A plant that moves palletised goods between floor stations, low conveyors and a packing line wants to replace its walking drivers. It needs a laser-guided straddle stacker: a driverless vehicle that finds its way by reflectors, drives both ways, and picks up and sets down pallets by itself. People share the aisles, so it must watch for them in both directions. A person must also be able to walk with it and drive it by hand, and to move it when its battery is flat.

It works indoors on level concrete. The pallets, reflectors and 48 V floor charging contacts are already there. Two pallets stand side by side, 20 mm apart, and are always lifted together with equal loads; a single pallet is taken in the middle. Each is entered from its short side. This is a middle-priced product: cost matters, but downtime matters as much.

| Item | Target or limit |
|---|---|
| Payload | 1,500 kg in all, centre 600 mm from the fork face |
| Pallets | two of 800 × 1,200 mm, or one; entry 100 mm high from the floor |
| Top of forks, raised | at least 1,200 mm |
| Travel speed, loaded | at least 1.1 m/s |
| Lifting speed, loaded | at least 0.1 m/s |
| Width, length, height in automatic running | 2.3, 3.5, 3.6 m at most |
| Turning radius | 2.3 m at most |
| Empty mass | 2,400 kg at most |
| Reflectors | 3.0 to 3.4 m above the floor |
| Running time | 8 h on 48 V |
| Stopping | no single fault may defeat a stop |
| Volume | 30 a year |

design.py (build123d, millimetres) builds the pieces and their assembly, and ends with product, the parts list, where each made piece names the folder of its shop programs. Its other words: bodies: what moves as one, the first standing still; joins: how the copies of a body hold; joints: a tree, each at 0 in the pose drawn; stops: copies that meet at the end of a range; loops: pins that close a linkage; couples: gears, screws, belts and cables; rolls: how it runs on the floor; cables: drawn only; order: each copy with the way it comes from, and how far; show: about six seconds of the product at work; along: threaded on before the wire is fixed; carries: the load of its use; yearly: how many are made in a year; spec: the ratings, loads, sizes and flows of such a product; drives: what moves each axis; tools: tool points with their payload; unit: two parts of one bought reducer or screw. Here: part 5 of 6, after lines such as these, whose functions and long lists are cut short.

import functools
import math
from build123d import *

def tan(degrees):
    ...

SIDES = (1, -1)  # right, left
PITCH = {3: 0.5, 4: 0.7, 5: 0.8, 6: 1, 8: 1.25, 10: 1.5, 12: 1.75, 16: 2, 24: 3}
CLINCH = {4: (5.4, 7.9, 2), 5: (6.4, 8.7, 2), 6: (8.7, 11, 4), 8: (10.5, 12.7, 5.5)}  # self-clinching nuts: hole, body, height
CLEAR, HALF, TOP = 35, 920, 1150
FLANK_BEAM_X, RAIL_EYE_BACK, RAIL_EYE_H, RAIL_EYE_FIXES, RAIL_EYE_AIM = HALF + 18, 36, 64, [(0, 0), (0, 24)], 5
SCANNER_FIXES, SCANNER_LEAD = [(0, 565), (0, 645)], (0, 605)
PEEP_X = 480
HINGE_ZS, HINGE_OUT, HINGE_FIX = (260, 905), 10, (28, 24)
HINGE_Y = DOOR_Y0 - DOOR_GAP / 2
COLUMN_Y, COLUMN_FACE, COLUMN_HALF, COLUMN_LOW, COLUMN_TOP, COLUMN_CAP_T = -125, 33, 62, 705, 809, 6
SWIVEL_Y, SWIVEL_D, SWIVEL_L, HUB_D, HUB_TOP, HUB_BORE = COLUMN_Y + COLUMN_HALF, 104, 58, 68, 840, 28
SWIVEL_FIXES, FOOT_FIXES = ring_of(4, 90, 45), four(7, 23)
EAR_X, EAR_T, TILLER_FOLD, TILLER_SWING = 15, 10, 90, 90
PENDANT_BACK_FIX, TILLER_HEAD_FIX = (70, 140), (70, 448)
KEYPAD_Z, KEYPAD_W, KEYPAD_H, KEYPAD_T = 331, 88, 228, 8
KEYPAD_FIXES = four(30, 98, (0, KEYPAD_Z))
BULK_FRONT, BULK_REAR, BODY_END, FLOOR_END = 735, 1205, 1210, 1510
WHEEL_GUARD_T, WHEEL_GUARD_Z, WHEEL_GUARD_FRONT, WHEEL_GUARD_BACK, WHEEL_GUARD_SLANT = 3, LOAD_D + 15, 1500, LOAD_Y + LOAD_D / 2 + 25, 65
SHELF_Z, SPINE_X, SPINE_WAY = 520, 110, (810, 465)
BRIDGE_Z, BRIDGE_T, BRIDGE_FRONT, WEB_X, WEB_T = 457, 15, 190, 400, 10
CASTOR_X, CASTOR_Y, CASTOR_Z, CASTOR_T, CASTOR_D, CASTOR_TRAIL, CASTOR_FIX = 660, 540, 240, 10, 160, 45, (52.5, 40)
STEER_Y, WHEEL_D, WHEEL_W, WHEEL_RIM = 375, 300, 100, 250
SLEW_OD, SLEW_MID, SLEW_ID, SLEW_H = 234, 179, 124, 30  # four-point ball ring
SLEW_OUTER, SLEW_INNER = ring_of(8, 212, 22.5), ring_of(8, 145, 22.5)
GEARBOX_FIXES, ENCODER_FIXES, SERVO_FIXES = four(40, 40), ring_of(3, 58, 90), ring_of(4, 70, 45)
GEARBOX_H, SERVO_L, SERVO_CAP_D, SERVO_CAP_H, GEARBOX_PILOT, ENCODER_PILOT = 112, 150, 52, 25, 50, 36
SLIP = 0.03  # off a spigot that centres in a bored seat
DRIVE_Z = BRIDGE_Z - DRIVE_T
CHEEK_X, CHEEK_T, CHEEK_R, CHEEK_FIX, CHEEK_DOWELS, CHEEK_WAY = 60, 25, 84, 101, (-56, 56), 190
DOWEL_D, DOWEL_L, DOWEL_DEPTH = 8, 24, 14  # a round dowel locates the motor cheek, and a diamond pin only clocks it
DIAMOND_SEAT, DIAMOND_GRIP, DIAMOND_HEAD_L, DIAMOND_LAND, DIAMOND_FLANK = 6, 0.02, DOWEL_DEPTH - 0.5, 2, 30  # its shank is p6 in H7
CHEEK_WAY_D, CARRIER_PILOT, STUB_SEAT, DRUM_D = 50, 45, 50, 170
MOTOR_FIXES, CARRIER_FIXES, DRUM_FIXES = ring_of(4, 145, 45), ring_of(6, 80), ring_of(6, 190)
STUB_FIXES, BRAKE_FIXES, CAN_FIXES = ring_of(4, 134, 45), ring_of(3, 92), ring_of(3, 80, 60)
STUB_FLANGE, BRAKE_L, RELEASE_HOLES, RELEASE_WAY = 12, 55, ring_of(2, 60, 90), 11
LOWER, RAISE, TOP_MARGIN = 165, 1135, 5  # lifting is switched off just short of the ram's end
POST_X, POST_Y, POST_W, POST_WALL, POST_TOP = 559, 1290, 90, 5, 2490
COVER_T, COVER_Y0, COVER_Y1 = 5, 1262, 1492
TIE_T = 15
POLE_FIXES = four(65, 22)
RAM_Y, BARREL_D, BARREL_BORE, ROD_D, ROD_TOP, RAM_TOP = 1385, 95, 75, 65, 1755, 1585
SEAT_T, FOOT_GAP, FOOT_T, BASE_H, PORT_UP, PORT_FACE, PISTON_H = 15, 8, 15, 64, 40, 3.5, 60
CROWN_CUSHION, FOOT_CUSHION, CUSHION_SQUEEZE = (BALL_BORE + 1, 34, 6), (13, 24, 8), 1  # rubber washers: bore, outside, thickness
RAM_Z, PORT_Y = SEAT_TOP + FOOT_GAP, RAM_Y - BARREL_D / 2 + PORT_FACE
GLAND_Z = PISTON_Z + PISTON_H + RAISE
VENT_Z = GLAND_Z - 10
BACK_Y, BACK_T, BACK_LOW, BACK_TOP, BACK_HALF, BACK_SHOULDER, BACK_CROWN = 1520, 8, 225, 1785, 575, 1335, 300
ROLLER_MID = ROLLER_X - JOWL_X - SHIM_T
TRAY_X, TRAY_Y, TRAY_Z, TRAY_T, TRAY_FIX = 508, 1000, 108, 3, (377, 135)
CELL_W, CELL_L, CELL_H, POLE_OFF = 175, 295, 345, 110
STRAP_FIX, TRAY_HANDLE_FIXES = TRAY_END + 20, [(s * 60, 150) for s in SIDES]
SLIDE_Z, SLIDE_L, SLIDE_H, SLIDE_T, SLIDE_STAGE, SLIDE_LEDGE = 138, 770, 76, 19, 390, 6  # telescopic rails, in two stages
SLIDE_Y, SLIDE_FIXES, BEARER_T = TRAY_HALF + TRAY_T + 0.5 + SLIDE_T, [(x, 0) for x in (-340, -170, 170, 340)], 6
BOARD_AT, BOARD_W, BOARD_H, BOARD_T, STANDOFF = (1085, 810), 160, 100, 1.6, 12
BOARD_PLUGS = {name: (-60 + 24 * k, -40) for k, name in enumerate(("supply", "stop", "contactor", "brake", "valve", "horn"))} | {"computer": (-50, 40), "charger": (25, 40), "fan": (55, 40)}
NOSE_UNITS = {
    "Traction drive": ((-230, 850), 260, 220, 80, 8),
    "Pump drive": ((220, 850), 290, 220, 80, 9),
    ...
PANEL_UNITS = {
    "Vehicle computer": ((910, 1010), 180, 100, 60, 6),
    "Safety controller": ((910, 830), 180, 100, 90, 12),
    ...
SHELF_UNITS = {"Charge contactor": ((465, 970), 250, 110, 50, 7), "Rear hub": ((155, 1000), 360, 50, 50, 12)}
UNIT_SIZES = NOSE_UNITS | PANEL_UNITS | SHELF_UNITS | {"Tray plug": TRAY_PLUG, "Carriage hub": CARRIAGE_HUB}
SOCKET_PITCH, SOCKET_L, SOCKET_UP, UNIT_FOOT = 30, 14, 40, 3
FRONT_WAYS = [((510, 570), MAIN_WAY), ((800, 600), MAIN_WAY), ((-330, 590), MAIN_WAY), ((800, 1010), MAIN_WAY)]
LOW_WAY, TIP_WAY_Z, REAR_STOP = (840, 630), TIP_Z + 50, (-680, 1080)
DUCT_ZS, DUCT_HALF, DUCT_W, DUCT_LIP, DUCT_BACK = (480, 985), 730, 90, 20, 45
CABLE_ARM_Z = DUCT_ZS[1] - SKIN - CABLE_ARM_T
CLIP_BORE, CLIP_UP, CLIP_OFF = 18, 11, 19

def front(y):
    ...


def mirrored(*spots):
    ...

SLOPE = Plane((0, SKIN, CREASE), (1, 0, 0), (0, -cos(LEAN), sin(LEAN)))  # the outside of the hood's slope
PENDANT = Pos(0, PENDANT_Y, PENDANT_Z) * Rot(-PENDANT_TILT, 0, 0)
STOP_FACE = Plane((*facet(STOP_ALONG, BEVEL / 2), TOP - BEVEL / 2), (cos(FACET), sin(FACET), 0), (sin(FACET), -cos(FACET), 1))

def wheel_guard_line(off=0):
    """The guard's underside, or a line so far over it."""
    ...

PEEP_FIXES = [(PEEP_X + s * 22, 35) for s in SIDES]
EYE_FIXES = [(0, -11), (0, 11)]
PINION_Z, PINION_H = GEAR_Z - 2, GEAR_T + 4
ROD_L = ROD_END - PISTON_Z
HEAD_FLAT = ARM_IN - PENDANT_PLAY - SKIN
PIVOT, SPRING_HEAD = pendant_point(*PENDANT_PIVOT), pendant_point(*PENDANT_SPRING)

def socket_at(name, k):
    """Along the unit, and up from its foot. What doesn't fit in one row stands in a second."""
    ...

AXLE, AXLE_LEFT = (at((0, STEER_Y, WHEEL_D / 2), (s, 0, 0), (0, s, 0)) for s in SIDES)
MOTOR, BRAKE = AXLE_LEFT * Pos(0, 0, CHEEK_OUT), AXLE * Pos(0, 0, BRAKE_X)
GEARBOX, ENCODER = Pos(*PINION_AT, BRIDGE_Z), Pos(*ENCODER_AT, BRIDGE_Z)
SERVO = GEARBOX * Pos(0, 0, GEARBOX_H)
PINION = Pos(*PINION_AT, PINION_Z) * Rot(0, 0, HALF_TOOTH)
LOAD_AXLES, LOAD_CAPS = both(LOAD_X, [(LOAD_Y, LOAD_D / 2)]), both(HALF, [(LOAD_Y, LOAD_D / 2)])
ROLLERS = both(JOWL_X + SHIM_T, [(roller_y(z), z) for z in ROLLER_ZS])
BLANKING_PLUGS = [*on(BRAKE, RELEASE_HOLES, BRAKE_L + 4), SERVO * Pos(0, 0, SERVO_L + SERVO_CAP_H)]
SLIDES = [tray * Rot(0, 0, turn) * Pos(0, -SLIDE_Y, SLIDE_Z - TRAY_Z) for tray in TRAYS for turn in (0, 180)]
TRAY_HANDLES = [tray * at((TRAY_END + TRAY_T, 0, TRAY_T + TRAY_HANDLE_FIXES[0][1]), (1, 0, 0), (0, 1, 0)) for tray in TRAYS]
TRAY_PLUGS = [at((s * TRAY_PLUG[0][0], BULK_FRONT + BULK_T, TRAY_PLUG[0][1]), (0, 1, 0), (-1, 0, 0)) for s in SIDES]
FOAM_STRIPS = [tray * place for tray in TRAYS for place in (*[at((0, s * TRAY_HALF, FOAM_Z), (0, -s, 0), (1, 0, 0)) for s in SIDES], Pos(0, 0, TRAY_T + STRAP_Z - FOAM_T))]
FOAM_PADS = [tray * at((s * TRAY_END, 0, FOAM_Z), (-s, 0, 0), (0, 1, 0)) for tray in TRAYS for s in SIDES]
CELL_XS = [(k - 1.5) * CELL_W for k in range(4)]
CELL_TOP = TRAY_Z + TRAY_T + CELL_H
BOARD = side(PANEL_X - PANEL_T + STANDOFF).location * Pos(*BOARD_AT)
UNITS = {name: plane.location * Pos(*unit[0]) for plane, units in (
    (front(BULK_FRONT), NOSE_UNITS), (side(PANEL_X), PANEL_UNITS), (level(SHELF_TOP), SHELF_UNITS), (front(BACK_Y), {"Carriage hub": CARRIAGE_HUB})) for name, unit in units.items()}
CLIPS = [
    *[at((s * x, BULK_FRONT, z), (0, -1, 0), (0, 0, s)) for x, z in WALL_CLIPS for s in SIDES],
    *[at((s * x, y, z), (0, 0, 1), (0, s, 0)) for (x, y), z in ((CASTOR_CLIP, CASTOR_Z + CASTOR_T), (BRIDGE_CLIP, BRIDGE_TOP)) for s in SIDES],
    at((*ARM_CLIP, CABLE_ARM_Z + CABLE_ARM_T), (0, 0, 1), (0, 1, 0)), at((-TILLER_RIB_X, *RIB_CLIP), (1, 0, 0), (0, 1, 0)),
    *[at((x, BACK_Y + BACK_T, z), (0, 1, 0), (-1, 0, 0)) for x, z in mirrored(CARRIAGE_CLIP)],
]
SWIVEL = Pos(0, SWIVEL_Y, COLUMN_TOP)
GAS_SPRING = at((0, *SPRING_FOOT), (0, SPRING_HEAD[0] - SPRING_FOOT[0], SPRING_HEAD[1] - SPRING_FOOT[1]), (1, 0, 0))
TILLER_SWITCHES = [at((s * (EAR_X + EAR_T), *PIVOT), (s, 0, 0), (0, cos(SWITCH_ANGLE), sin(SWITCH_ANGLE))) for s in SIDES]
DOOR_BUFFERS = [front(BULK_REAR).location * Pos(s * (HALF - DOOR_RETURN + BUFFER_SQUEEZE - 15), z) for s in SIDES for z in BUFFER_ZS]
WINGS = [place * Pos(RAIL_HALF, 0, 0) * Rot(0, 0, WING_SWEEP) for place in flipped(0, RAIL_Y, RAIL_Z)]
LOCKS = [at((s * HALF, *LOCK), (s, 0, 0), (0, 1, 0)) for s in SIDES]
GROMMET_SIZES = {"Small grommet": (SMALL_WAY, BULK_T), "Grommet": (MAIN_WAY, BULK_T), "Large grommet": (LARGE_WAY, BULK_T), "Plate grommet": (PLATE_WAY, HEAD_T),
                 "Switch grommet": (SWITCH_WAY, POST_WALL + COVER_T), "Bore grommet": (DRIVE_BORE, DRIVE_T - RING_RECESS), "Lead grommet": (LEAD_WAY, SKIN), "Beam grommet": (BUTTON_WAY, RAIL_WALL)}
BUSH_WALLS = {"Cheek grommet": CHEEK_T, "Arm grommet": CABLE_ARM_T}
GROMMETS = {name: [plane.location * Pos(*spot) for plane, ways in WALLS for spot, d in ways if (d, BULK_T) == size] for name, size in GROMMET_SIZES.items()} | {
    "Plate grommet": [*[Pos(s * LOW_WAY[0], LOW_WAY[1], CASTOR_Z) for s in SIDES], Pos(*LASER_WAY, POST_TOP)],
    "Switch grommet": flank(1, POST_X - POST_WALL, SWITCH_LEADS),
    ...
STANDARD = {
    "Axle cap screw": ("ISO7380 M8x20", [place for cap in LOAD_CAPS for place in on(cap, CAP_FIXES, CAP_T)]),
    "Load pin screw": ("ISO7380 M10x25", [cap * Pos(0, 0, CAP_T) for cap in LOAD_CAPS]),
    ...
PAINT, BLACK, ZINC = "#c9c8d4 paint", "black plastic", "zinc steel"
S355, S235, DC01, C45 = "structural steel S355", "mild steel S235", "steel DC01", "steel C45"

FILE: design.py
MADE = {
    (S355, PAINT): ["Floor plate", "Shelf", "Spine", "Tray bearer", "Side plate", "Leg plate", "Cross tube", "Mast pad", "Ram rib", "Ram seat", "Bridge web", "Drive bridge", "Nose plate",
                    "Nose beam", "Rail pin", "Tiller rib", "Castor plate", "Cover tab", "Axle cap", "Tip bracket", "Mast channel", "Right post", "Left post", "Right post plate", "Left post plate",
                    "Mast tie", "Top plate", "Head plate", "Laser pole", "Pole flange", "Carriage plate", "Carriage crown", "Roller cheek", "Bar tube", "Fork bar", "Wire eye", "Tiller foot", "Tiller ear",
                    "Carriage tie", "Cheek gusset"],
    (S235, PAINT): ["Front bulkhead", "Rear bulkhead", "Leg top", "Top beam", "Ram stay", "Carriage rib", "Skirt", "Sensor guard", "Reflector bracket", "Front rail", "Rail wing",
                    "Tiller post", "Cable arm", "Column cap", "Pendant case", "Wheel guard", "Carriage box", "Height flag", "Upright cam", "Drive cam"],
    (DC01, PAINT): ["Hood wall", "Hood slope", "Slope rib", "Slope frame", "Bumper band", "Column", "Pendant back", "Pendant plate", "Deck", "Vent hood", "Right door", "Left door"],
    (DC01, "black paint"): ["Photocell bracket"],
    (S235, "dark grey paint"): ["Battery tray", "Tray end", "Battery strap"],
    (S355, "blackened steel"): ["Drive plate", "Motor cheek", "Brake cheek"],
    (S355, ZINC): ["Pinion washer", "Bearing spacer", "Handle plate"],
    (C45, "blackened steel"): ["Load hub", "Wheel hub", "Load pin", "Stub axle", "Arm pin"],
    ("alloy steel 42CrMo4", "blackened steel"): ["Steering gear", "Steering pinion"],
    ("phosphor bronze", "bronze"): ["Pivot bush"],
    ("aluminium 6061-T6", "aluminium"): ["Brake can"],
    ("acetal (POM)", "white plastic"): ["Encoder pinion"],
    ("galvanised steel DX51D", ZINC): ["Control plate", "Cable duct", "Cable guard", "Mast shim", "Roller shim"],
    ("rubber", "black rubber"): ["Window membrane", "Rail pad", "Rail buffer", "Door buffer"],
    ("foam", "black rubber"): ["Foam strip", "Foam pad"],
    ("FR4", "green plastic"): ["IO board"],
}


def thread(d, start, end, male=False, pitch=None):
    return {"male": male, "d": d, "pitch": pitch or PITCH[d], "from": list(start), "to": list(end)}


def tapped(d, spots, z0, z1, plane=Plane.XY):
    return [thread(d, plane.from_local_coords((u, v, z0)), plane.from_local_coords((u, v, z1))) for u, v in spots]


def axial(d, z0, z1, male, pitch=None):
    return [thread(d, (0, 0, z0), (0, 0, z1), male, pitch)]


def bought(name, finish, grams, threads=None, material=None):
    return {"bought": name, "finish": finish, "grams": grams} | ({"threads": threads} if threads else {}) | ({"material": material} if material else {})


WHEEL_GEARBOX, STEERING_GEARBOX = "planetary wheel gearbox 38:1, 700 N m, with taper rollers and lip seals", "planetary gearbox 50:1, size 90"
TRACTION_MOTOR, STEERING_MOTOR = "servo motor 48 V 3 kW 3000 rpm with encoder", "servo motor 48 V 400 W 3000 rpm with brake, encoder and a hexagon for winding by hand"
SLEWING, BALL_BEARING, CASTOR = "four-point slewing ball bearing 124 x 234 x 35, sealed", "ball bearing 6208-2RS C3", "sprung swivel castor 160 x 50, plate 135 x 110, polyurethane"
BRAKE_UNIT, ENCODER_UNIT, ROLLER = "spring-applied brake 24 V 30 W 20 N m, with emergency release", "absolute multiturn encoder, CAN, 24 V", "combined mast roller bearing 88.9 on a flange plate 100 x 136"
POWER_PACK = "hydraulic power unit 48 V 4 kW, 35 l/min, 11 l tank, with check, lowering, holding and 60 bar relief valves, both coils 24 V 18 W, and a pressure sensor"
LASER, SCANNER, BEACON, TERMINAL = "navigation laser 24 V 36 W", "safety laser scanner 24 V 4 W, PL d", "flashing beacon 24 V 3 W", "keypad terminal with LED display 24 V 2 W"
LOAD_TYRE, DRIVE_TYRE = "polyurethane tyre on a steel band 230 x 70 x 170, bore N8", "polyurethane tyre on a steel band 300 x 100 x 250, bore P8"
CHARGER, HINGE, QUARTER_TURN = "sprung charging collector 100 A", "surface hinge 80 x 88", "quarter-turn lock 22 mm"
RAM = "single-acting hydraulic lift cylinder 75/65 x 1300, 160 bar, spigot ends 20, foot flange, port G1/2"
BALL_SEAT = "spherical plain thrust bearing GX 20, 20 x 55 x 20, 90 kN, maintenance-free"
FORK = "forged fork ISO 2330, class 2A, 80 x 40 x 1200, 1,000 kg at 600, with a photocell 24 V in its tip"
SLIDE = "pair of telescopic ball slides 76 x 19 x 770 with ledges, 780 travel, 220 kg, end stops, locks in and out"
SWIVEL_UNIT = "hollow-shaft tiller bearing with safe angle sensor 24 V, friction brake and stops at 90 degrees"
TILLER_HEAD, GAS = "tiller head 24 V with butterfly throttle, belly switch, lift keys and display", "gas spring 10/22, 1100 N, 60 stroke, with eyes"
FLOOR_SCANNER, SAFE_HUB = "compact safety laser scanner 24 V 4 W, PL d", "safe I/O module 24 V, PL d, CANopen Safety, {} short-circuit-proof M12 ports"
BOUGHT = {
    "Load tyre": bought(LOAD_TYRE, "black rubber", 1300, material="TPU"),
    "Load tyre band": bought(LOAD_TYRE, "steel", 1500),
    "Drive tyre": bought(DRIVE_TYRE, "#d8781e rubber", 2100, material="TPU"),
    "Drive tyre band": bought(DRIVE_TYRE, "steel", 3100),
    "Bearing inner ring": bought(BALL_BEARING, "steel", 140),
    "Bearing outer ring": bought(BALL_BEARING, "steel", 230),
    "Wheel shim": bought("shim ring DIN 988 40 x 50 x 1.5", "steel", 8),
    "Castor top": bought(CASTOR, ZINC, 1200),
    "Castor fork": bought(CASTOR, ZINC, 2400),
    "Castor wheel": bought(CASTOR, "#b8641e rubber", 2900),
    "Slewing outer ring": bought(SLEWING, "blackened steel", 3600),
    "Slewing inner ring": bought(SLEWING, "blackened steel", 3200, tapped(10, SLEW_INNER, 5, SLEW_H + 5)),
    "Wheel gearbox carrier": bought(WHEEL_GEARBOX, "blackened steel", 7000, tapped(10, CARRIER_FIXES, -CHEEK_X, 24 - CHEEK_X)),
    "Wheel gearbox drum": bought(WHEEL_GEARBOX, "blackened steel", 4800, tapped(10, DRUM_FIXES, -41, -25)),
    "Wheel gearbox shaft": bought(WHEEL_GEARBOX, "steel", 350),
    "Brake body": bought(BRAKE_UNIT, "blackened steel", 2900, tapped(5, CAN_FIXES, BRAKE_L - 12, BRAKE_L)),
    "Brake disc": bought(BRAKE_UNIT, "steel", 250),
    "Blanking plug": bought(f"rubber blanking plug for an {RELEASE_WAY} hole", "black rubber", 1, material="rubber"),
    "Traction stator": bought(TRACTION_MOTOR, "black paint", 9500),
    "Traction rotor": bought(TRACTION_MOTOR, "steel", 3500),
    "Traction encoder": bought(TRACTION_MOTOR, BLACK, 300),
    "Steering gearbox case": bought(STEERING_GEARBOX, "aluminium", 3200, tapped(5, SERVO_FIXES, GEARBOX_H - 14, GEARBOX_H)),
    "Steering gearbox output": bought(STEERING_GEARBOX, "steel", 1200, axial(8, PINION_Z - BRIDGE_Z + 0.5, PINION_Z - BRIDGE_Z + 20, False)),
    "Steering gearbox input": bought(STEERING_GEARBOX, "steel", 130),
    "Steering stator": bought(STEERING_MOTOR, "black paint", 1500),
    "Steering rotor": bought(STEERING_MOTOR, "steel", 450),
    "Diamond pin": bought(f"shouldered diamond locating pin, head {DOWEL_D - SLIP:g} x {DIAMOND_HEAD_L:g}, shank {DIAMOND_SEAT} p6 x {DOWEL_L / 2:g}, hardened", "steel", 7),
    "Pinion key": bought("parallel key DIN 6885 B 6 x 6 x 25", "steel", 7),
    "Encoder case": bought(ENCODER_UNIT, "aluminium", 330),
    "Encoder shaft": bought(ENCODER_UNIT, "steel", 90),
    "Navigation laser": bought(LASER, "#3f7fc0 paint", 1900, tapped(8, POLE_FIXES, 0, 14)),
    "Laser window": bought(LASER, BLACK, 500),
    "Beacon base": bought(BEACON, BLACK, 250),
    "Red lens": bought(BEACON, "#a01420 plastic", 60),
    "Amber lens": bought(BEACON, "#b8601a plastic", 60),
    "Height switch": bought("inductive safety switch M18 x 1, range 8 mm, 24 V", BLACK, 120, axial(18, -POST_W - COVER_T, 0, True, 1)),
    "Ram barrel": bought(RAM, PAINT, 37500, [thread(20.955, (0, PORT_Y - RAM_Y, PORT_UP), (0, PORT_Y - RAM_Y + 18, PORT_UP), pitch=1.814),
                                             thread(8, (0, BARREL_D / 2, VENT_Z - RAM_Z), (0, BARREL_BORE / 2, VENT_Z - RAM_Z))]),
    "Ram rod": bought(RAM, "chrome", 38400, axial(10, ROD_L - 26, ROD_L, False)),
    "Seat ball": bought(BALL_SEAT, "steel", 115),
    "Seat cup": bought(BALL_SEAT, "steel", 135),
    "Crown cushion": bought("rubber washer {} x {} x {}".format(*CROWN_CUSHION), "black rubber", 4, material="rubber NBR"),
    "Foot cushion": bought("rubber washer {} x {} x {}".format(*FOOT_CUSHION), "black rubber", 3, material="rubber NBR"),
    "Rod wiper": bought(RAM, "black rubber", 9, material="rubber NBR"),
    "Burst valve": bought("hose-burst valve G1/2 with ED seal", ZINC, 130, axial(20.955, -14, 0, True, 1.814)),
    "Breather": bought("sintered breather M8", "brass", 10, axial(8, -8, 0, True)),
    "Roller stub": bought(ROLLER, "steel", 3000),
    "Roller ring": bought(ROLLER, "steel", 950),
    "Fork": bought(FORK, PAINT, 39300),
    "Fork photocell": bought(FORK, BLACK, 10),
    "Wire encoder": bought("draw-wire encoder 2.5 m, 24 V", "aluminium", 700),
    "Wire terminal": bought("swaged wire terminal M4", "steel", 5, axial(4, -8, 0, True)),
    "Cable reel": bought("spring cable reel with slip ring, 2 m of 4-core cable, 24 V", BLACK, 1900),
    "Cable gland": bought("cable gland M12 x 1.5", BLACK, 5, axial(12, -8, 0, True, 1.5)),
    "Carriage hub": bought("CAN sensor hub 24 V, 7 short-circuit-proof M12 ports", BLACK, 400),
    "Rear scanner": bought(FLOOR_SCANNER, "#c8b41e plastic", 550),
    "Rear scanner optics": bought(FLOOR_SCANNER, BLACK, 120),
    "Slide channel": bought(SLIDE, ZINC, 1800),
    "Slide middle": bought(SLIDE, ZINC, 4100),
    "Slide runner": bought(SLIDE, ZINC, 2400, tapped(8, mirrored((TRAY_FIX[0], SLIDE_Y - TRAY_FIX[1])), TRAY_Z - SLIDE_Z - SLIDE_LEDGE, TRAY_Z - SLIDE_Z)),
    "Tray handle": bought("steel bow handle 120 x 44", ZINC, 150, tapped(6, [(u, 0) for u, _ in TRAY_HANDLE_FIXES], 0, 14)),
    "Battery block": bought("pure lead battery block 6 V 270 Ah", "dark grey plastic", 40000),
    "Power pack": bought(POWER_PACK, "dark grey paint", 33600),
    "Collector": bought(CHARGER, BLACK, 1500),
    "Collector shoe": bought(CHARGER, "copper", 300),
    "Traction drive": bought("motor controller 48 V 200 A, CAN, safe torque off, safe speed and direction", "aluminium", 2800),
    "Pump drive": bought("pump motor controller 48 V 200 A, CAN, safe torque off", "aluminium", 2800),
    "Steering drive": bought("steering controller 48 V 30 A, CAN, safe torque off, safe position", "aluminium", 700),
    "Main contactor": bought("contactor 48 V 300 A with mirror contact and precharge unit, coil 24 V 10 W", BLACK, 1000),
    "Fuse box": bought("fuse box 48 V with 200 A main fuse, 10 A control fuse and negative busbar", BLACK, 600),
    "Steering fuse": bought("fuse holder 48 V with 30 A fuse", BLACK, 100),
    "Horn": bought("horn 24 V 12 W", BLACK, 300),
    "Nose hub": bought(SAFE_HUB.format(15), "yellow plastic", 700),
    "Rear hub": bought(SAFE_HUB.format(12), "yellow plastic", 600),
    "Vehicle computer": bought("vehicle computer 24 V 20 W", "aluminium", 1100),
    "Safety controller": bought("safety controller 24 V 8 W, PL e, with speed monitor, contactor monitor and CANopen Safety", "yellow plastic", 800),
    "Radio modem": bought("radio modem 24 V 4 W", "dark grey plastic", 300),
    "Converter": bought("isolated converter 48 V to 24 V 240 W", "aluminium", 700),
    "Brake release": bought("brake release box 24 V 3 A for two brakes, with key changeover switch, fused inlet and monitoring contact", "dark grey plastic", 450),
    "Tray plug": bought("battery connector 48 V 320 A with 250 A fuse", "blue plastic", 600),
    "Charge contactor": bought("charge contactor 48 V 150 A with 125 A fuse and battery busbars, coil 24 V 10 W", BLACK, 1100),
    **{name: bought(f"cable grommet for a {d} hole in a wall of {t}", "black rubber", math.ceil(d * (t + 10) / 100), material="rubber") for name, (d, t) in GROMMET_SIZES.items()},
    **{name: bought(f"split cable clamping bush for a {CHEEK_WAY_D} hole in a wall of {t}", "black rubber", 20 + 2 * t, material="rubber") for name, t in BUSH_WALLS.items()},
    "Cable clip": bought("cable clip 18", BLACK, 4, material="PA6"),
    "Fan": bought("fan 24 V 3 W, 120 x 25", BLACK, 170),
    "Fan guard": bought("finger guard 120 x 120", BLACK, 35, material="PP"),
    "Floor sensor": bought("ultrasonic safety sensor 24 V, PL d", BLACK, 350, tapped(5, [(x - PEEP_X, 0) for x, _ in PEEP_FIXES], -12, 0)),
    "Photocell": bought("safety photocell 24 V", BLACK, 40, tapped(4, EYE_FIXES, 0, 9)),
    "Rail photocell": bought("retro-reflective safety photocell 24 V", BLACK, 90, tapped(4, RAIL_EYE_FIXES, 0, 8)),
    "Reflector": bought("reflector strip 254 x 34", "white plastic", 50, material="acrylic"),
    "Handle": bought("bow handle 180, polyamide", BLACK, 140, material="PA6-GF30"),
    "Rail plug": bought("ribbed tube plug 50 x 30", BLACK, 8, material="LDPE"),
    "Reset button": bought("push button M16 x 1, 24 V", BLACK, 12, axial(16, -18, 0, True, 1)),
    "Scanner": bought(SCANNER, "#c8b41e plastic", 600, tapped(5, SCANNER_FIXES, 0, 10, front(0))),
    "Scanner optics": bought(SCANNER, BLACK, 100),
    "Scanner lamp": bought(SCANNER, BLACK, 2),
    "Key switch": bought("key switch 22 mm 48 V 10 A", BLACK, 50, axial(22, -40, 0, True, 1.5)),
    "Panel nut": bought("panel nut M22 x 1.5", ZINC, 10, axial(22, 0, 5, False, 1.5)),
    "Keypad": bought(TERMINAL, BLACK, 220, tapped(4, KEYPAD_FIXES, 0, KEYPAD_T - 2, front(0))),
    "Keypad keys": bought(TERMINAL, "grey plastic", 12),
    "Keypad display": bought(TERMINAL, "#ff2040 plastic", 6),
    "Swivel case": bought(SWIVEL_UNIT, "aluminium", 1100, tapped(6, SWIVEL_FIXES, -14, 0)),
    "Swivel hub": bought(SWIVEL_UNIT, PAINT, 1350, tapped(8, FOOT_FIXES, HUB_TOP - COLUMN_TOP - 20, HUB_TOP - COLUMN_TOP)),
    "Tiller switch": bought("flat inductive safety switch, range 5 mm, 24 V", BLACK, 10),
    "Gas spring rod": bought(GAS, "chrome", 130),
    "Gas spring tube": bought(GAS, "black paint", 220),
    "Tiller head": bought(TILLER_HEAD, BLACK, 2100, [thread(8, (s * HEAD_FLAT, *TILLER_HEAD_FIX), (s * (HEAD_FLAT - 16), *TILLER_HEAD_FIX)) for s in SIDES]),
    "Tiller grip": bought(TILLER_HEAD, "#b4b2bc plastic", 150),
    "Throttle": bought(TILLER_HEAD, "#a01c28 plastic", 40),
    "Belly button": bought(TILLER_HEAD, "#a01c28 plastic", 90),
    "Tiller display": bought(TILLER_HEAD, "grey plastic", 5),
    "Radio dome": bought("low-profile radio antenna", "grey plastic", 400, axial(16, -16, 0, True)),
    "Stop button": bought("emergency stop button 22 mm", "#b01420 plastic", 45, axial(22, -22, 2, True, 1.5)),
    "Stop collar": bought("emergency stop collar 22 mm", "#d09a14 plastic", 15),
    "Stop contacts": bought("contact block, 2 NC, 24 V", BLACK, 40, axial(22, -24, 0, False, 1.5)),
    "Hinge leaf": bought(HINGE, "black paint", 190),
    "Hinge wing": bought(HINGE, "black paint", 160),
    "Lock body": bought(QUARTER_TURN, "chrome", 40, axial(22, -20, 0, True, 1.5)),
    "Lock barrel": bought(QUARTER_TURN, "chrome", 35, axial(5, -29.5, -16, False)),
    "Lock cam": bought("cam 58 mm with a ramped tip for a quarter-turn lock", ZINC, 40),
}
PIECES = {name: {"folder": name.lower().replace(" ", "_"), "material": material, "finish": finish} for (material, finish), names in MADE.items() for name in names}
PIECES |= BOUGHT | {name: {"bought": size} for name, (size, _) in STANDARD.items()}
PIECES["Pack nut"] = PIECES["Tip nut"] = bought("self-clinching nut M8", ZINC, 4, axial(8, -0.9, CLINCH[8][2], False))
PIECES["Rail nut"] = bought("flat-head rivet nut M6", ZINC, 4, axial(6, -14, -5, False))
PIECES["Mast washer"] = bought("heavy washer DIN 7349 M12", ZINC, 27)
PIECES["Crown washer"] = bought("large washer DIN 440 M10", ZINC, 19)
PIECES["Ram screw"] = bought("shoulder screw ISO 7379 12 x 30, thread M10", "blackened steel", 52, axial(10, -46, -30, True))
for name in ("Door screw", "Hinge screw", "Pivot screw", "Tiller head screw", "Pendant back screw"):
    PIECES[name]["finish"] = "blackened steel"


def each(name, *numbers):
    """Copies by number; all of them for a standard part."""
    return [f"{name}-{k}" for k in numbers or range(1, len(STANDARD[name][1]) + 1)]


def one(*names):
    return [f"{name}-1" for name in names]


def put(names, way=None, travel=None):
    return {"put": names} | ({"from": [round(v, 6) for v in way], "travel": travel} if way is not None else {})


def driven(name, *numbers):
    """Steps that bring standard parts in along their axes."""
    size, places = STANDARD[name]
    ways = {}
    for k in numbers or range(1, len(places) + 1):
        ways.setdefault(tuple(round(v, 6) + 0 for v in Plane(places[k - 1]).z_dir), []).append(f"{name}-{k}")
    return [put(names, way, 4 + (int(size.split("x")[1]) if "x" in size else 16)) for way, names in ways.items()]


def laid(name, places, travel, *numbers):
    """Steps that bring copies in along their own z."""
    return [put([f"{name}-{k}"], Plane(places[k - 1]).z_dir, travel) for k in numbers or range(1, len(places) + 1)]


def pushed(name, *numbers):
    """Steps that push grommets into their holes."""
    return laid(name, GROMMETS[name], (BUSH_WALLS.get(name) or GROMMET_SIZES[name][1]) + 7, *numbers)


def group(name, way, travel, *steps):
    """Built aside, then brought in as one."""
    return [{"group": name, "steps": list(steps)}, put([f"@{name}"], way, travel)]


def joined(how, *rows):
    """Each row's first copy is joined to the others."""
    return [[row[0], other, how] for row in rows for other in row[1:]]


UP, DOWN, RIGHT, LEFT, BACK, FORE = (0, 0, 1), (0, 0, -1), (1, 0, 0), (-1, 0, 0), (0, 1, 0), (0, -1, 0)
HANDS = ((1, RIGHT, LEFT), (2, LEFT, RIGHT))  # number, outward, inward
DOORS = one("Right door", "Left door")
TILLER_PARTS = one("Tiller head", "Belly button", "Tiller display") + each("Tiller grip", 1, 2) + each("Throttle", 1, 2)

BODIES = {
    "frame": one("Floor plate"),
    "steering fork": one("Steering gear", "Cable guard", "Slewing outer ring", "Motor cheek", "Diamond pin", "Brake cheek", "Wheel gearbox carrier", "Stub axle", "Brake body", "Brake can", "Traction stator", "Traction encoder")
    + ["Bearing inner ring-5", *each("Cheek grommet", 1, 2), *each("Blanking plug", 1, 2)] + [c for n in ("Carrier screw", "Stub screw", "Cheek dowel", "Cheek screw", "Cable guard screw", "Stop screw", "Motor screw", "Brake screw", "Can screw", "Outer ring screw") for c in each(n)],
    "drive wheel": one("Wheel hub", "Drive tyre", "Drive tyre band", "Wheel gearbox drum") + ["Bearing outer ring-5"] + each("Drum screw"),
    "traction rotor": one("Traction rotor", "Wheel gearbox shaft", "Brake disc"),
    "steering pinion": one("Steering pinion", "Steering gearbox output", "Pinion key", "Pinion washer", "Pinion screw"),
    "steering rotor": one("Steering rotor", "Steering gearbox input"),
    "encoder pinion": one("Encoder pinion", "Encoder shaft", "Encoder set screw"),
    "carriage": one("Carriage plate", "Carriage crown", "Wire terminal", "Cable gland", "Carriage hub", "Ram rod", "Crown cushion", "Crown washer", "Crown bolt", "Carriage tie", "Height flag")
    + each("Photocell", 7, 8) + each("Seat ball", 2) + each("Seat cup", 2)
    + [c for n in ("Roller screw", "Flag screw", "Fork screw", "Bar stop screw", "Carriage hub screw", "Load photocell screw") for c in each(n)] + each("Cable clip", 11, 12) + each("Clip screw", 11, 12)
    + [c for n in ("Carriage rib", "Roller cheek", "Carriage box", "Cheek gusset", "Bar tube", "Fork bar", "Wire eye") for c in each(n, 1, 2)]
    + [c for n in ("Roller stub", "Roller shim", "Fork", "Fork photocell") for c in each(n, 1, 2, 3, 4)],
    "tiller fork": one("Swivel hub", "Tiller foot", "Spring pin") + [c for n in ("Tiller ear", "Pivot bush", "Tiller switch") for c in each(n, 1, 2)] + each("Foot screw") + each("Tiller switch screw"),
    "tiller": one("Pendant case", "Upright cam", "Drive cam", "Pendant back", "Pendant plate", "Keypad", "Keypad keys", "Keypad display") + TILLER_PARTS + each("Arm pin", 1, 2, 3)
    + [c for n in ("Pivot screw", "Arm pin screw", "Tiller head screw", "Keypad screw", "Pendant plate nut", "Pendant plate screw", "Pendant back nut", "Pendant back screw") for c in each(n)],
    "gas spring tube": one("Gas spring tube"),
    "gas spring rod": one("Gas spring rod"),
    **{f"tray rails {k}": each("Slide middle", k) for k in (1, 2)},
    **{f"tray {k}": [f"{n}-{k}" for n in ("Battery tray", "Battery strap", "Tray handle")] + each("Foam strip", *range(3 * k - 2, 3 * k + 1)) + each("Battery block", *range(4 * k - 3, 4 * k + 1))
       + [c for n in ("Slide runner", "Tray end", "Foam pad", "Strap nut", "Strap screw", "Tray screw", "Tray handle screw") for c in each(n, 2 * k - 1, 2 * k)] for k in (1, 2)},
    **{f"roller {k}": each("Roller ring", k) for k in (1, 2, 3, 4)},
    **{f"load wheel {k}": [f"Load hub-{k}", f"Load tyre-{k}", f"Load tyre band-{k}", *each("Bearing outer ring", 2 * k - 1, 2 * k)] for k in (1, 2)},
    **{f"castor {k}": each("Castor fork", k) for k in (1, 2)},
    **{f"castor wheel {k}": each("Castor wheel", k) for k in (1, 2)},
    **{f"door {k}": [DOORS[k - 1], f"Lock body-{k}", f"Panel nut-{k + 1}", *each("Hinge wing", 2 * k - 1, 2 * k), *[c for n in ("Door nut", "Door screw") for c in each(n, *range(4 * k - 3, 4 * k + 1))]] for k in (1, 2)},
    **{f"lock {k}": [f"Lock barrel-{k}", f"Lock cam-{k}", f"Cam screw-{k}"] for k in (1, 2)},
}

# Welds are MIG fillets; on the 2 mm covers they are TIG stitches, ground flush
JOINS = joined(
    "weld",
    ["Floor plate-1", "Front bulkhead-1", "Rear bulkhead-1", "Ram seat-1", *each("Tray bearer", 1, 2, 3, 4),
     *[c for n in ("Spine", "Ram rib", "Side plate", "Leg plate") for c in each(n, 1, 2)]],
    *[[f"Spine-{k}", *each("Tray bearer", 2 * k - 1, 2 * k)] for k in (1, 2)],
    ["Nose beam-1", "Tiller post-1", *each("Rail pin", 1, 2, 3, 4), *each("Bridge web", 1, 2)],
    *[[f"Tiller rib-{k}", "Tiller post-1", "Nose beam-1", "Drive bridge-1"] for k in (1, 2)],
    ["Column-1", "Tiller post-1", "Column cap-1"],
    ["Tiller foot-1", *each("Tiller ear", 1, 2)],
    ["Pendant case-1", "Upright cam-1", "Drive cam-1"],
    ["Ram seat-1", *each("Ram rib", 1, 2)],
    *[[f"Wheel guard-{k}", f"Leg plate-{k}", f"Side plate-{k}"] for k in (1, 2)],
    ["Shelf-1", "Front bulkhead-1", "Rear bulkhead-1", *each("Spine", 1, 2)],
    ["Front bulkhead-1", "Drive bridge-1", *each("Cover tab", 5, 6, 7, 8), *[c for n in ("Spine", "Side plate", "Bridge web", "Castor plate") for c in each(n, 1, 2)]],
    ["Rear bulkhead-1", *[c for n in ("Spine", "Side plate", "Leg plate", "Ram rib", "Cross tube") for c in each(n, 1, 2)]],
    *[[f"Leg plate-{k}", f"Leg top-{k}", *each("Cross tube", 1, 2)] for k in (1, 2)],
    *[[f"Side plate-{k}", f"Leg top-{k}", f"Cover tab-{k + 2}"] for k in (1, 2)],
    *[[f"Cross tube-{k}", *each("Mast pad", 2 * k - 1, 2 * k)] for k in (1, 2)],
    *[[f"Bridge web-{k}", "Drive bridge-1", "Nose plate-1", f"Castor plate-{k}"] for k in (1, 2)],
    *[[f"Castor plate-{k}", f"Cover tab-{k}"] for k in (1, 2)],
    ["Right post-1", "Mast channel-1", "Right post plate-1", *each("Mast tie", 1, 2)],
    ["Left post-1", "Mast channel-2", "Left post plate-1", *each("Mast tie", 1, 2)],
    ["Right post plate-1", "Mast channel-1"],
    ["Left post plate-1", "Mast channel-2"],
    ["Top plate-1", "Top beam-1", *each("Head plate", 1, 2)],
    ["Laser pole-1", *each("Pole flange", 1, 2)],
    ["Carriage plate-1", "Carriage crown-1", "Carriage tie-1", *[c for n in ("Carriage rib", "Roller cheek", "Carriage box", "Cheek gusset", "Bar tube", "Wire eye") for c in each(n, 1, 2)]],
    *[row for k in (1, 2) for row in ([f"Roller cheek-{k}", f"Carriage box-{k}", f"Cheek gusset-{k}"], [f"Carriage rib-{k}", f"Carriage box-{k}"])],
    ["Carriage crown-1", *each("Carriage rib", 1, 2)],
    *[[f"Bar tube-{k}", f"Fork bar-{k}"] for k in (1, 2)],
    *[[f"Battery tray-{k}", *each("Tray end", 2 * k - 1, 2 * k)] for k in (1, 2)],
    ["Hood wall-1", "Slope frame-1", "Bumper band-1"],
    ["Hood slope-1", *each("Slope rib", 1, 2)],
    ["Front rail-1", *each("Rail wing", 1, 2)],
    ["Deck-1", "Vent hood-1"],
) + joined(
    "press",  # self-clinching nuts and standoffs hold by the sheet that flows into their groove
    *[[f"Load hub-{k}", f"Load tyre band-{k}", *each("Bearing outer ring", 2 * k - 1, 2 * k)] for k in (1, 2)],
    ["Wheel hub-1", "Drive tyre band-1", "Bearing outer ring-5"],
    ["Drive plate-1", *each("Stop pin"), *each("Drive pin")],
    ["Steering gear-1", "Cheek dowel-1", "Diamond pin-1"],
    ["Brake cheek-1", "Cheek grommet-1"],
    ["Motor cheek-1", "Cheek grommet-2"],
    ["Cable arm-1", "Arm grommet-1"],
    ["Ram barrel-1", "Rod wiper-1"],
    ["Brake can-1", *each("Blanking plug", 1, 2)],
    ["Steering stator-1", "Blanking plug-3"],
    *[[f"Tiller ear-{k}", f"Pivot bush-{k}", "Spring pin-1"] for k in (1, 2)],
    ["Control plate-1", *each("Board standoff"), *each("Control unit nut")],
    ["Shelf-1", *each("Pack nut")],
    *[[f"Leg top-{k}", *each("Tip nut", 2 * k - 1, 2 * k)] for k in (1, 2)],
    *[[f"Tray end-{k}", f"Strap nut-{k}"] for k in (1, 2, 3, 4)],
    ["Pendant case-1", *each("Pendant plate nut")],
    ["Pendant back-1", *each("Pendant back nut")],
    ["Slope frame-1", *each("Hood nut")],
    *[[DOORS[k - 1], *each("Door nut", *range(4 * k - 3, 4 * k + 1))] for k in (1, 2)],
    *[[f"Rail wing-{k}", f"Rail plug-{k}"] for k in (1, 2)],
) + joined(
    "crimp",  # rivet nuts are upset in the wall
    ["Front rail-1", *each("Rail nut")],
) + joined(
    "glue",
    *[row for k in (1, 2) for row in ([f"Battery tray-{k}", *each("Foam strip", 3 * k - 2, 3 * k - 1)], [f"Battery strap-{k}", f"Foam strip-{3 * k}"])],
    *[[f"Tray end-{k}", f"Foam pad-{k}"] for k in (1, 2, 3, 4)],
    ["Rear bulkhead-1", *each("Door buffer", 1, 2, 3, 4)],
    ["Hood slope-1", "Window membrane-1"],
    ["Front rail-1", "Rail pad-1", "Rail buffer-1"],
    *[[f"Reflector bracket-{k}", f"Reflector-{k}"] for k in (1, 2)],
)


def hinge(name, on_body, point, axis, **more):
    return {"name": name, "type": "hinge", "on": on_body, "moves": name, "at": list(point), "axis": list(axis)} | more


JOINTS = [
    hinge("steering", "frame", (0, STEER_Y, DRIVE_Z - SLEW_H / 2), UP, moves="steering fork", range=[-90, 90]),
    hinge("traction", "steering fork", AXLE.position, RIGHT, moves="drive wheel"),
    {"name": "lift", "type": "slide", "on": "frame", "moves": "carriage", "at": [0, RAM_Y, (GLAND_Z + RAM_TOP) / 2], "axis": UP, "range": [-LOWER, RAISE]},
    hinge("traction rotor", "steering fork", MOTOR.position, RIGHT),
    hinge("steering pinion", "frame", GEARBOX.position, UP),
    hinge("steering rotor", "frame", SERVO.position, UP),
    hinge("encoder pinion", "frame", ENCODER.position, UP),
    *[hinge(f"roller {k}", "carriage", (place * Pos(0, 0, ROLLER_MID)).position, RIGHT) for k, place in enumerate(ROLLERS, 1)],
    *[hinge(f"load wheel {k}", "frame", place.position, RIGHT) for k, place in enumerate(LOAD_AXLES, 1)],
    *[hinge(f"castor {k}", "frame", (s * CASTOR_X, CASTOR_Y, CASTOR_Z - 23), UP) for k, s in enumerate(SIDES, 1)],
    *[hinge(f"castor wheel {k}", f"castor {k}", (s * CASTOR_X, CASTOR_Y + CASTOR_TRAIL, CASTOR_D / 2), RIGHT) for k, s in enumerate(SIDES, 1)],
    *[hinge(f"door {k}", "frame", (s * (HALF + HINGE_OUT), HINGE_Y, HINGE_ZS[0]), (0, 0, -s), range=[0, 175], after={f"lock {k}": 90}, holds_by=[f"Lock cam-{k}", "Rear bulkhead-1"]) for k, s in enumerate(SIDES, 1)],
    *[hinge(f"lock {k}", f"door {k}", place.position, LEFT, range=[0, 90], holds_by=[f"Lock barrel-{k}", f"Lock body-{k}"]) for k, place in enumerate(LOCKS, 1)],
    *[{"name": f"{name} {k}", "type": "slide", "on": on_body, "moves": f"{name} {k}", "at": list(SLIDES[2 * k - 2].position), "axis": out, "range": [0, SLIDE_STAGE],
       "after": {f"lock {k}": 90, f"door {k}": 175}, "holds_by": [f"Slide middle-{k}", f"Slide {member}-{2 * k - 1}"]}
      for k, out, _ in HANDS for name, on_body, member in (("tray rails", "frame", "channel"), ("tray", f"tray rails {k}", "runner"))],
    hinge("tiller swivel", "frame", SWIVEL.position, UP, moves="tiller fork", range=[-TILLER_SWING, TILLER_SWING], holds_by=one("Swivel hub", "Swivel case")),
    hinge("tiller", "tiller fork", (0, *PIVOT), RIGHT, range=[0, TILLER_FOLD], holds_by="hand"),  # let go, it rises on its gas spring
    hinge("gas spring tube", "tiller", (0, *SPRING_HEAD), RIGHT),
    {"name": "gas spring rod", "type": "slide", "on": "gas spring tube", "moves": "gas spring rod", "at": list((GAS_SPRING * Pos(0, 0, 120)).position), "axis": list(Plane(GAS_SPRING).z_dir), "range": [-5, 55]},
]

ORDER = [
    # The chassis is welded in its jig
    put(one("Floor plate")),
    put(each("Spine", 1, 2), UP, 50),
    put(each("Tray bearer", 1, 2, 3, 4), UP, 500),
    put(one("Rear bulkhead"), BACK, 80),
    put(one("Front bulkhead"), FORE, 80),
    *group("shelf", LEFT, 1900, put(one("Shelf")), *driven("Pack nut")),
    put(one("Ram seat"), UP, 150),
    put(each("Ram rib", 1, 2), UP, 150),
    put(each("Cross tube", 1, 2), BACK, 350),
    put(each("Mast pad", 1, 2, 3, 4), BACK, 50),
    *[step for k, out, _ in HANDS for step in (put(each("Leg plate", k), BACK, 350), put(each("Side plate", k), out, 50), put(each("Wheel guard", k), DOWN, 230),
                                                 *group(f"leg top {k}", BACK, 1000, put(each("Leg top", k)), *driven("Tip nut", 2 * k - 1, 2 * k)))],
    put(each("Bridge web", 1, 2), FORE, 50),
    put(one("Drive bridge"), FORE, 600),
    put(one("Nose beam"), FORE, 60),
    put(each("Rail pin", 1, 2, 3, 4), FORE, 70),
    put(each("Tiller rib", 1, 2), UP, 50),
    put(one("Tiller post"), FORE, 100),
    put(one("Column"), FORE, 100),
    put(one("Column cap"), UP, 50),
    put(one("Nose plate"), FORE, 50),
    put(each("Castor plate", 1, 2), FORE, 750),
    put(each("Cover tab", 1, 2), DOWN, 50),
    put(each("Cover tab", 3, 4, 5, 6, 7, 8), FORE, 50),
    # Load wheels and castors
    *[step for k, out, inward in HANDS for step in (
        *group(f"load wheel {k}", DOWN, 260, put(each("Load hub", k)), put([f"Load tyre-{k}", f"Load tyre band-{k}"], out, 100), put(each("Bearing inner ring", 2 * k - 1) + each("Bearing outer ring", 2 * k - 1), inward, 25),
               put(each("Bearing spacer", k), out, 80), put(each("Bearing inner ring", 2 * k) + each("Bearing outer ring", 2 * k), out, 25)),
        put(each("Wheel shim", 2 * k - 1, 2 * k), DOWN, 150),
        *group(f"load pin {k}", out, 140, put(each("Load pin", k)), put(each("Axle cap", k), out, 20), *driven("Load pin screw", k)),
        put([f"Castor top-{k}", f"Castor fork-{k}", f"Castor wheel-{k}"], DOWN, 250))],
    *driven("Axle cap screw"),
    *driven("Castor screw"),
    put(each("Cable duct", 1, 2), FORE, 25),
    *driven("Duct screw"),

    # The steered drive
    *group("drive", DOWN, 480,
           put(one("Wheel gearbox carrier", "Wheel gearbox drum", "Wheel gearbox shaft")), put(one("Motor cheek"), LEFT, 30), *driven("Carrier screw"),
           *group("gear", UP, 90, put(one("Steering gear")), *driven("Cheek dowel"), put(one("Diamond pin"), DOWN, 20),
                  put(one("Cable guard"), DOWN, 20), *driven("Cable guard screw"), *driven("Stop screw")), *driven("Cheek screw", 3, 4),
           put(one("Traction stator", "Traction rotor", "Traction encoder"), LEFT, 100), *driven("Motor screw"),
           put(one("Slewing outer ring", "Slewing inner ring"), UP, 40), *driven("Outer ring screw"),
           *group("drive plate", UP, 40, put(one("Drive plate")), *driven("Stop pin"), *driven("Drive pin"), *pushed("Bore grommet")), *driven("Inner ring screw"),
           # From here on all comes from the brake side, as at a tyre change in the vehicle
           *group("wheel", RIGHT, 180, put(one("Wheel hub")), put(one("Drive tyre", "Drive tyre band"), RIGHT, 110), put(["Bearing inner ring-5", "Bearing outer ring-5"], RIGHT, 25)),
           *driven("Drum screw"),
           *group("brake side", RIGHT, 100, put(one("Brake cheek")), put(one("Stub axle"), RIGHT, 60), *driven("Stub screw")), *driven("Cheek screw", 1, 2), *pushed("Cheek grommet"),
           put(one("Brake body", "Brake disc"), RIGHT, 60), *driven("Brake screw"), put(one("Brake can"), RIGHT, 70), *driven("Can screw"), *laid("Blanking plug", BLANKING_PLUGS, 10, 1, 2)),
    *driven("Drive screw"),
    put(one("Steering gearbox case", "Steering gearbox output", "Steering gearbox input"), UP, 90),
    *driven("Gearbox screw"),
    put(one("Pinion key"), Plane(PINION).x_dir, 20),
    put(one("Steering pinion"), DOWN, 40),
    put(one("Pinion washer"), DOWN, 10),
    *driven("Pinion screw"),
    put(one("Steering stator", "Steering rotor"), UP, 40),
    *driven("Servo screw"),
    *laid("Blanking plug", BLANKING_PLUGS, 10, 3),
    put(one("Encoder case", "Encoder shaft"), UP, 90),
    *driven("Encoder screw"),
    put(one("Encoder pinion"), DOWN, 40),
    *driven("Encoder set screw"),
    put(one("Cable arm"), FORE, 120),
    *driven("Cable arm screw"),
    # Mast, ram and carriage
    *group("mast", BACK, 950,
           put(one("Right post")), put(["Mast channel-1"], BACK, 50), put(one("Right post plate"), RIGHT, 50), put(each("Mast tie", 1, 2), FORE, 50),
           put(one("Left post"), BACK, 100), put(["Mast channel-2"], BACK, 50), put(one("Left post plate"), LEFT, 50)),
    put(each("Mast shim", 1, 2, 3, 4), UP, 110),
    *driven("Mast washer"),
    *driven("Mast bolt"),
    put(one("Seat ball", "Seat cup"), UP, 30),
    *group("ram", UP, 1100, put(one("Ram barrel", "Ram rod", "Rod wiper")), put(one("Burst valve"), FORE, 30), put(["Seat ball-2", "Seat cup-2"], UP, 60)),
    put(each("Foot cushion", 1, 2), UP, 20),
    *driven("Ram screw"),
    put(one("Ram stay"), UP, 850),
    *driven("Stay screw"),
    put(one("Breather"), BACK, 20),
    put(one("Wire encoder", "Cable reel"), UP, 100),
    put(one("Rear scanner", "Rear scanner optics"), UP, 100),
    *[step for name in ("Wire encoder screw", "Reel screw", "Rear scanner screw") for step in driven(name)],
    *group("carriage", UP, 2300,
           put(one("Carriage plate")), put(each("Carriage rib", 1, 2), FORE, 50), put(one("Carriage crown"), FORE, 200), put(each("Roller cheek", 1, 2) + each("Wire eye", 1, 2), FORE, 50),
           put(each("Carriage box", 1, 2) + each("Cheek gusset", 1, 2), FORE, 200), put(each("Bar tube", 1, 2) + one("Carriage tie"), BACK, 50), put(each("Fork bar", 1, 2), BACK, 50),
           *laid("Roller shim", ROLLERS, 10),
           *[put([f"Roller stub-{n}", f"Roller ring-{n}"], out, 30) for k, out, _ in HANDS for n in (2 * k - 1, 2 * k)],
           *driven("Roller screw"), put(one("Height flag"), RIGHT, 20), *driven("Flag screw"),
           put(one("Wire terminal", "Cable gland"), DOWN, 20), put(one("Carriage hub"), FORE, 30), *driven("Carriage hub screw"),
           put(each("Photocell", 7, 8), BACK, 20), *driven("Load photocell screw"), *laid("Cable clip", CLIPS, 20, 11, 12), *driven("Clip screw", 11, 12),
           *[put([f"Fork-{k}", f"Fork photocell-{k}"], way, travel) for k, way, travel in ((2, LEFT, 600), (1, LEFT, 130), (3, RIGHT, 600), (4, RIGHT, 130))],
           *driven("Fork screw"), *driven("Bar stop screw")),
    put(one("Crown cushion"), UP, 20),
    *driven("Crown washer"),
    *driven("Crown bolt"),
    put(each("Height switch", 1, 2, 3), RIGHT, 110),
    *group("mast head", UP, 250, put(one("Top plate")), put(one("Top beam"), DOWN, 50), put(each("Head plate", 1, 2), DOWN, 50)),
    *driven("Head screw"),
    *driven("Beam screw"),
    *group("pole", UP, 50, put(["Pole flange-1"]), put(one("Laser pole"), UP, 30), put(["Pole flange-2"], UP, 30), put(one("Navigation laser", "Laser window"), UP, 30), *driven("Laser screw")),
    *driven("Pole screw"),
    put(["Beacon base-1", "Red lens-1"], UP, 30),
    put(["Beacon base-2", "Amber lens-1"], UP, 30),
    *driven("Beacon screw"),
    # Battery, power pack and electrics
    *[step for name in ("Small grommet", "Grommet", "Large grommet", "Plate grommet", "Switch grommet", "Arm grommet", "Beam grommet") for step in pushed(name)],
    put(["Collector-1", *each("Collector shoe", 1, 2)], DOWN, 100),
    *driven("Collector screw"),
    *[{"put": each("Tray plug", k), "path": [[0, 70, 0], [200 * out[0], 0, 0]]} for k, out, _ in HANDS],
    *driven("Tray plug screw"),
    *[put(each("Slide channel", 2 * k - 1, 2 * k) + each("Slide middle", k) + each("Slide runner", 2 * k - 1, 2 * k), out, 820) for k, out, _ in HANDS],
    *driven("Slide screw"),
    *[step for k, out, _ in HANDS for step in group(
        f"battery {k}", out, 820, put(each("Battery tray", k)),
        *[step for n in (2 * k - 1, 2 * k) for step in group(f"tray end {n}", UP, 150, put(each("Tray end", n)), *driven("Strap nut", n))],
        *laid("Tray handle", TRAY_HANDLES, 20, k), *driven("Tray handle screw", 2 * k - 1, 2 * k),
        *laid("Foam strip", FOAM_STRIPS, 20, 3 * k - 2, 3 * k - 1), *laid("Foam pad", FOAM_PADS, 20, 2 * k - 1, 2 * k),
        *[put(each("Battery block", n), UP, 360) for n in range(4 * k - 3, 4 * k + 1)],
        *group(f"strap {k}", UP, 40, put(each("Battery strap", k)), put(each("Foam strip", 3 * k), DOWN, 20)), *driven("Strap screw", 2 * k - 1, 2 * k))],
    *driven("Tray screw"),
    put(one("Power pack"), UP, 650),
    *driven("Pack screw"),
    {"group": "controls", "steps": [put(one("Control plate")), put(each("Board standoff"), LEFT, 20), *driven("Control unit nut"), put(one("IO board", *PANEL_UNITS), RIGHT, 30),
                                    *driven("Board screw"), *driven("Control unit screw")]},
    {"put": ["@controls"], "path": [[0, -12, 0], [0, 0, 5], [320, 0, 0]]},
    *driven("Control plate screw"),
    put(one(*SHELF_UNITS), UP, 650),
    *driven("Shelf unit screw"),
    *[{"put": names, "path": [[0, -130, 0], [0, 0, 600]]} for names in (one(*NOSE_UNITS, "Fan"), each("Nose unit screw"))],
    put(one("Fan guard"), FORE, 30),
    *driven("Fan screw"),
    *laid("Cable clip", CLIPS, 20, *range(1, 11)),
    *driven("Clip screw", *range(1, 11)),
    put(each("Floor sensor", 1, 2), DOWN, 30),
    *driven("Floor sensor screw"),
    put(["Stop collar-2"], BACK, 20),
    put(["Stop button-2"], BACK, 40),
    put(["Stop contacts-2"], FORE, 30),
    # Covers and what they carry
    *[step for k, out, _ in HANDS for step in (
        *group(f"leg tip {k}", BACK, 30, put(each("Tip bracket", k)), put(each("Photocell", k + 4), BACK, 20), *driven("Tip photocell screw", 2 * k - 1, 2 * k)),
        put(each("Reflector bracket", k), out, 30), put(each("Reflector", k), FORE, 10))],
    *driven("Tip screw"),
    *driven("Reflector screw"),
    *group("skirt", FORE, 750, put(one("Skirt")), *[put(each("Sensor guard", k), out, 20) for k, out, _ in HANDS], *[put(each("Photocell", k), out, 40) for k, out, _ in HANDS], *driven("Low photocell screw")),
    *driven("Skirt screw"),
    put(one("Swivel case", "Swivel hub"), DOWN, 140),
    *driven("Swivel screw"),
    *group("hood", FORE, 900,
           put(one("Hood wall")), *group("frame", BACK, 750, put(one("Slope frame")), *driven("Hood nut")), put(one("Bumper band"), FORE, 400),
           *pushed("Lead grommet"), *[put(each("Sensor guard", k + 2), out, 20) for k, out, _ in HANDS],
           *[put(each("Photocell", k + 2), out, 40) for k, out, _ in HANDS], *driven("High photocell screw"), put(one("Key switch"), FORE, 50), put(["Panel nut-1"], BACK, 45)),
    *driven("Hood screw"),
    *group("rail", FORE, 200, put(one("Front rail")), *[put(each("Rail wing", k), out, 30) for k, out, _ in HANDS], *driven("Rail nut"),
           *[step for k, wing in enumerate(WINGS, 1) for step in (put(each("Rail plug", k), Plane(wing).x_dir, 20), put(each("Photocell bracket", k), Plane(wing).y_dir, 20))],
           *driven("Bracket screw"), put(each("Rail photocell", 1, 2), BACK, 60), *driven("Rail photocell screw"),
           put(one("Reset button"), FORE, 30), put(one("Rail pad"), UP, 20), put(one("Rail buffer"), DOWN, 20)),
    *driven("Rail screw"),
    put(one("Scanner", "Scanner optics", "Scanner lamp"), FORE, 150),
    *[{"put": [screw], "path": [[0, 150, 0], [0, 0, 700]]} for screw in each("Scanner screw")],
    *laid("Door buffer", DOOR_BUFFERS, 20),
    *[step for k, out, inward in HANDS for step in (
        *group(f"door {k}", out, 50, put([DOORS[k - 1]]), *driven("Door nut", *range(4 * k - 3, 4 * k + 1)), *[put([f"Hinge leaf-{n}", f"Hinge wing-{n}"], out, 20) for n in (2 * k - 1, 2 * k)],
               *driven("Door screw", *range(4 * k - 3, 4 * k + 1)), put([f"Lock body-{k}", f"Lock barrel-{k}"], out, 40), put([f"Panel nut-{k + 1}"], inward, 30)),
        {"put": [f"Lock cam-{k}"], "path": [[3.8 * inward[0], 0, 0], [0, -40, 0]]})],
    *driven("Hinge screw"),
    *driven("Cam screw"),
    *group("deck", UP, 150, put(one("Deck")), put(one("Vent hood"), UP, 30), put(one("Radio dome"), UP, 30), *driven("Dome nut"),
           put(["Stop collar-1"], STOP_FACE.z_dir, 20), put(["Stop button-1"], STOP_FACE.z_dir, 40), put(["Stop contacts-1"], -STOP_FACE.z_dir, 30)),
    *driven("Deck screw"),
    # The tiller, and last the service panel, which slides in behind it
    *group("tiller fork", UP, 30, put(one("Tiller foot")), put(each("Tiller ear", 1, 2), UP, 20), *[put(each("Pivot bush", k), out, 20) for k, out, _ in HANDS],
           *laid("Tiller switch", TILLER_SWITCHES, 40), *driven("Tiller switch screw")),
    *driven("Foot screw"),
    put(one("Gas spring rod", "Gas spring tube"), -Plane(PENDANT).y_dir, 60),
    *driven("Spring pin"),
    put(each("Arm pin", 1, 2, 3), RIGHT, 120),
    *group("arm", -Plane(PENDANT).y_dir, 120, put(one("Pendant case")), put(one("Upright cam", "Drive cam"), Plane(PENDANT).y_dir, 100), *driven("Pendant plate nut"),
           put(one("Keypad", "Keypad keys", "Keypad display"), -Plane(PENDANT).y_dir, 30), put(one("Pendant plate"), -Plane(PENDANT).y_dir, 30), *driven("Keypad screw"), *driven("Pendant plate screw")),
    *driven("Pivot screw"),
    *driven("Arm pin screw"),
    *group("pendant back", Plane(PENDANT).y_dir, 40, put(one("Pendant back")), *driven("Pendant back nut")),
    *driven("Pendant back screw"),
    put(TILLER_PARTS, Plane(PENDANT).z_dir, 60),
    *driven("Tiller head screw"),
    {"group": "panel", "steps": [put(one("Hood slope")), put(each("Slope rib", 1, 2) + one("Window membrane"), -SLOPE.z_dir, 20),
                                 put(each("Handle", 1, 2), SLOPE.z_dir, 20), put(each("Handle plate", 1, 2), -SLOPE.z_dir, 20), *driven("Handle screw")]},
    {"put": ["@panel"], "path": [list(SLOPE.z_dir * 30), list(SLOPE.y_dir * 560)]},
    *driven("Slope screw"),
]


def run(d, finish, *points):
    """A cable along a line of points, with round corners. A point on a moving body is (body, point)."""
    bodies = [p[0] if isinstance(p, tuple) and isinstance(p[0], str) else "frame" for p in points]
    line = [Vector(p[1] if isinstance(p, tuple) and isinstance(p[0], str) else p) for p in points]
    ways = [(b - a).normalized() for a, b in zip(line, line[1:])]
    through = [(bodies[0], line[0], ways[0])]
    for body, corner, a, b in zip(bodies[1:], line[1:], ways, ways[1:]):
        back = 3.3 * d * tan(a.get_angle(b) / 2)
        through += [(body, corner - a * back, a), (body, corner + b * back, b)] if back > 0.5 else [(body, corner, b)]
    through.append((bodies[-1], line[-1], ways[-1]))
    return {"d": d, "finish": finish, "through": [[body, [round(v, 1) for v in p], [round(v, 3) for v in way]] for body, p, way in through]}


def spot(place, x=0, y=0, z=0):
    return (place * Pos(x, y, z)).position


def socket(name, k, lead, place=None):
    """The mouth of a unit's socket, and a point so far out from it."""
    (u, up), h = socket_at(name, k), UNIT_SIZES[name][2]
    return [spot(place or UNITS[name], u, -h / 2 - SOCKET_L - out, up) for out in (0, lead)]


def link(d, finish, a, b, drop):
    """A loop between two sockets on the front bulkhead, which hangs down to drop."""
    start, end = socket(*a, 0)[0], socket(*b, 0)[0]
    return run(d, finish, start, (start.X, start.Y, drop), (end.X, end.Y, drop), end)


def tray_plug(s, k, lead):
    """A socket of the right or left tray plug, counted from the door."""
    return socket("Tray plug", k if s > 0 else 3 - k, lead, TRAY_PLUGS[SIDES.index(s)])


def up_to_busbar(k, du, dv):
    """Outward through the right spine, up through the shelf and into a socket of the charge contactor."""
    end, (y, z) = socket("Charge contactor", k, 0)[0], SPINE_WAY
    return [(end.X, y + du, z + dv), (end.X, y + du, end.Z), end]


def plug(name, lead=40):
    """A terminal on the IO board, and a point in front of it."""
    return [spot(BOARD, *BOARD_PLUGS[name], BOARD_T + out) for out in (0, lead)]


def lane(points, y):
    """From a socket on the front bulkhead, out into the free room under the hood."""
    return [*points, (points[-1].X, y, points[-1].Z)]


def outboard(points, x):
    """From a socket on the control plate, out into the free room behind the door."""
    return [*points, (x, points[-1].Y, points[-1].Z)]


def forward(way, du, dv, y):
    """Through a way in the front bulkhead, toward the nose."""
    (x, z), _ = FRONT_WAYS[way]
    return [(x + du, BULK_FRONT + 45, z + dv), (x + du, y, z + dv)]


def ducted(duct, y, *xs):
    """Along the floor of the lower (0) or upper (1) duct."""
    return [(x, y, DUCT_ZS[duct] + 9) for x in xs]


def to_nose_unit(name, k, du, dv, y):
    """From behind the right door, along the lower duct and up into a socket."""
    end = socket(name, k, 40)
    return [*forward(1, du, dv, y), *ducted(0, y, FRONT_WAYS[1][0][0] + du, end[0].X), *end[::-1]]


def from_nose_hub(k, y, x):
    """Down from a port of the nose hub, and along the upper duct to x."""
    mouth = socket("Nose hub", k, 0)[0]
    return [mouth, *ducted(1, mouth.Y, mouth.X), *ducted(1, y, mouth.X + math.copysign(60, x - mouth.X), x)]


def clipped(k, way, du=0, dv=0):
    """Through a cable clip."""
    middle = spot(CLIPS[k - 1], 0, du - CLIP_OFF, dv + CLIP_UP)
    return [middle + Vector(way) * along for along in (-35, 35)]


def down_the_corner(s, port, y, du, dv):
    """From the nose hub to the right or left corner of the nose, and down through its two clips."""
    k = SIDES.index(s)
    return [*from_nose_hub(port, y, s * (DUCT_HALF + 20)), *clipped(k + 1, DOWN, du, dv), *clipped(k + 3, DOWN, du, dv)]


def to_column(port, du, dv):
    """From the nose hub along the cable arm, past the steering axis and into the tiller's column."""
    mouth, arm = socket("Nose hub", port, 28), clipped(9, FORE, du, dv)
    return [*mouth, (mouth[1].X, BULK_FRONT - DUCT_W - 15, mouth[1].Z), *arm, (du - 70, STEER_Y + 70, CABLE_ARM_Z + 25), (du - 70, STEER_Y - 110, 830), *clipped(10, FORE, du, dv), (du, 20, 727 + dv)]


def on_body(body, *points):
    return [(body, point) for point in points]


def rearward(x, z, y):
    return [(x, BULK_REAR - 50, z), (x, y, z)]


def rear_hub(k):
    points = socket("Rear hub", k, 30)
    return [*points, points[-1] + Vector(0, 0, 100)]


RED, BLUE, ORANGE, GREY, DARK = "red rubber", "blue rubber", "orange rubber", "grey rubber", "black rubber"
POST_Z, POST_FRONT = CELL_TOP + 18, TRAY_Y - POLE_OFF
CELL_AT = [TRAY_X + x for x in CELL_XS]
BUSBAR_OUT = [socket("Charge contactor", k, 0)[0] for k in (4, 5)]
FUSE_IN = [socket("Fuse box", k, 0)[0] for k in (2, 3)]
FORK_WAY = WHEEL_D / 2 + CHEEK_WAY
NOSE_LANE, MAST_LANE, CARRIAGE_LANE = BULK_FRONT - SOCKET_UP, POST_Y - TIE_T - 7.5, BACK_Y + BACK_T + CLIP_UP
GUARD_LANE = wheel_guard_line(WHEEL_GUARD_T + 3.5)
LEG_LANE = [(GUARD_LANE[0][0] + 30, GUARD_LANE[0][1]), *GUARD_LANE[1:3], (GUARD_LANE[3][0], TIP_WAY_Z)]
TRAY_BODIES = {1: "tray 1", -1: "tray 2"}
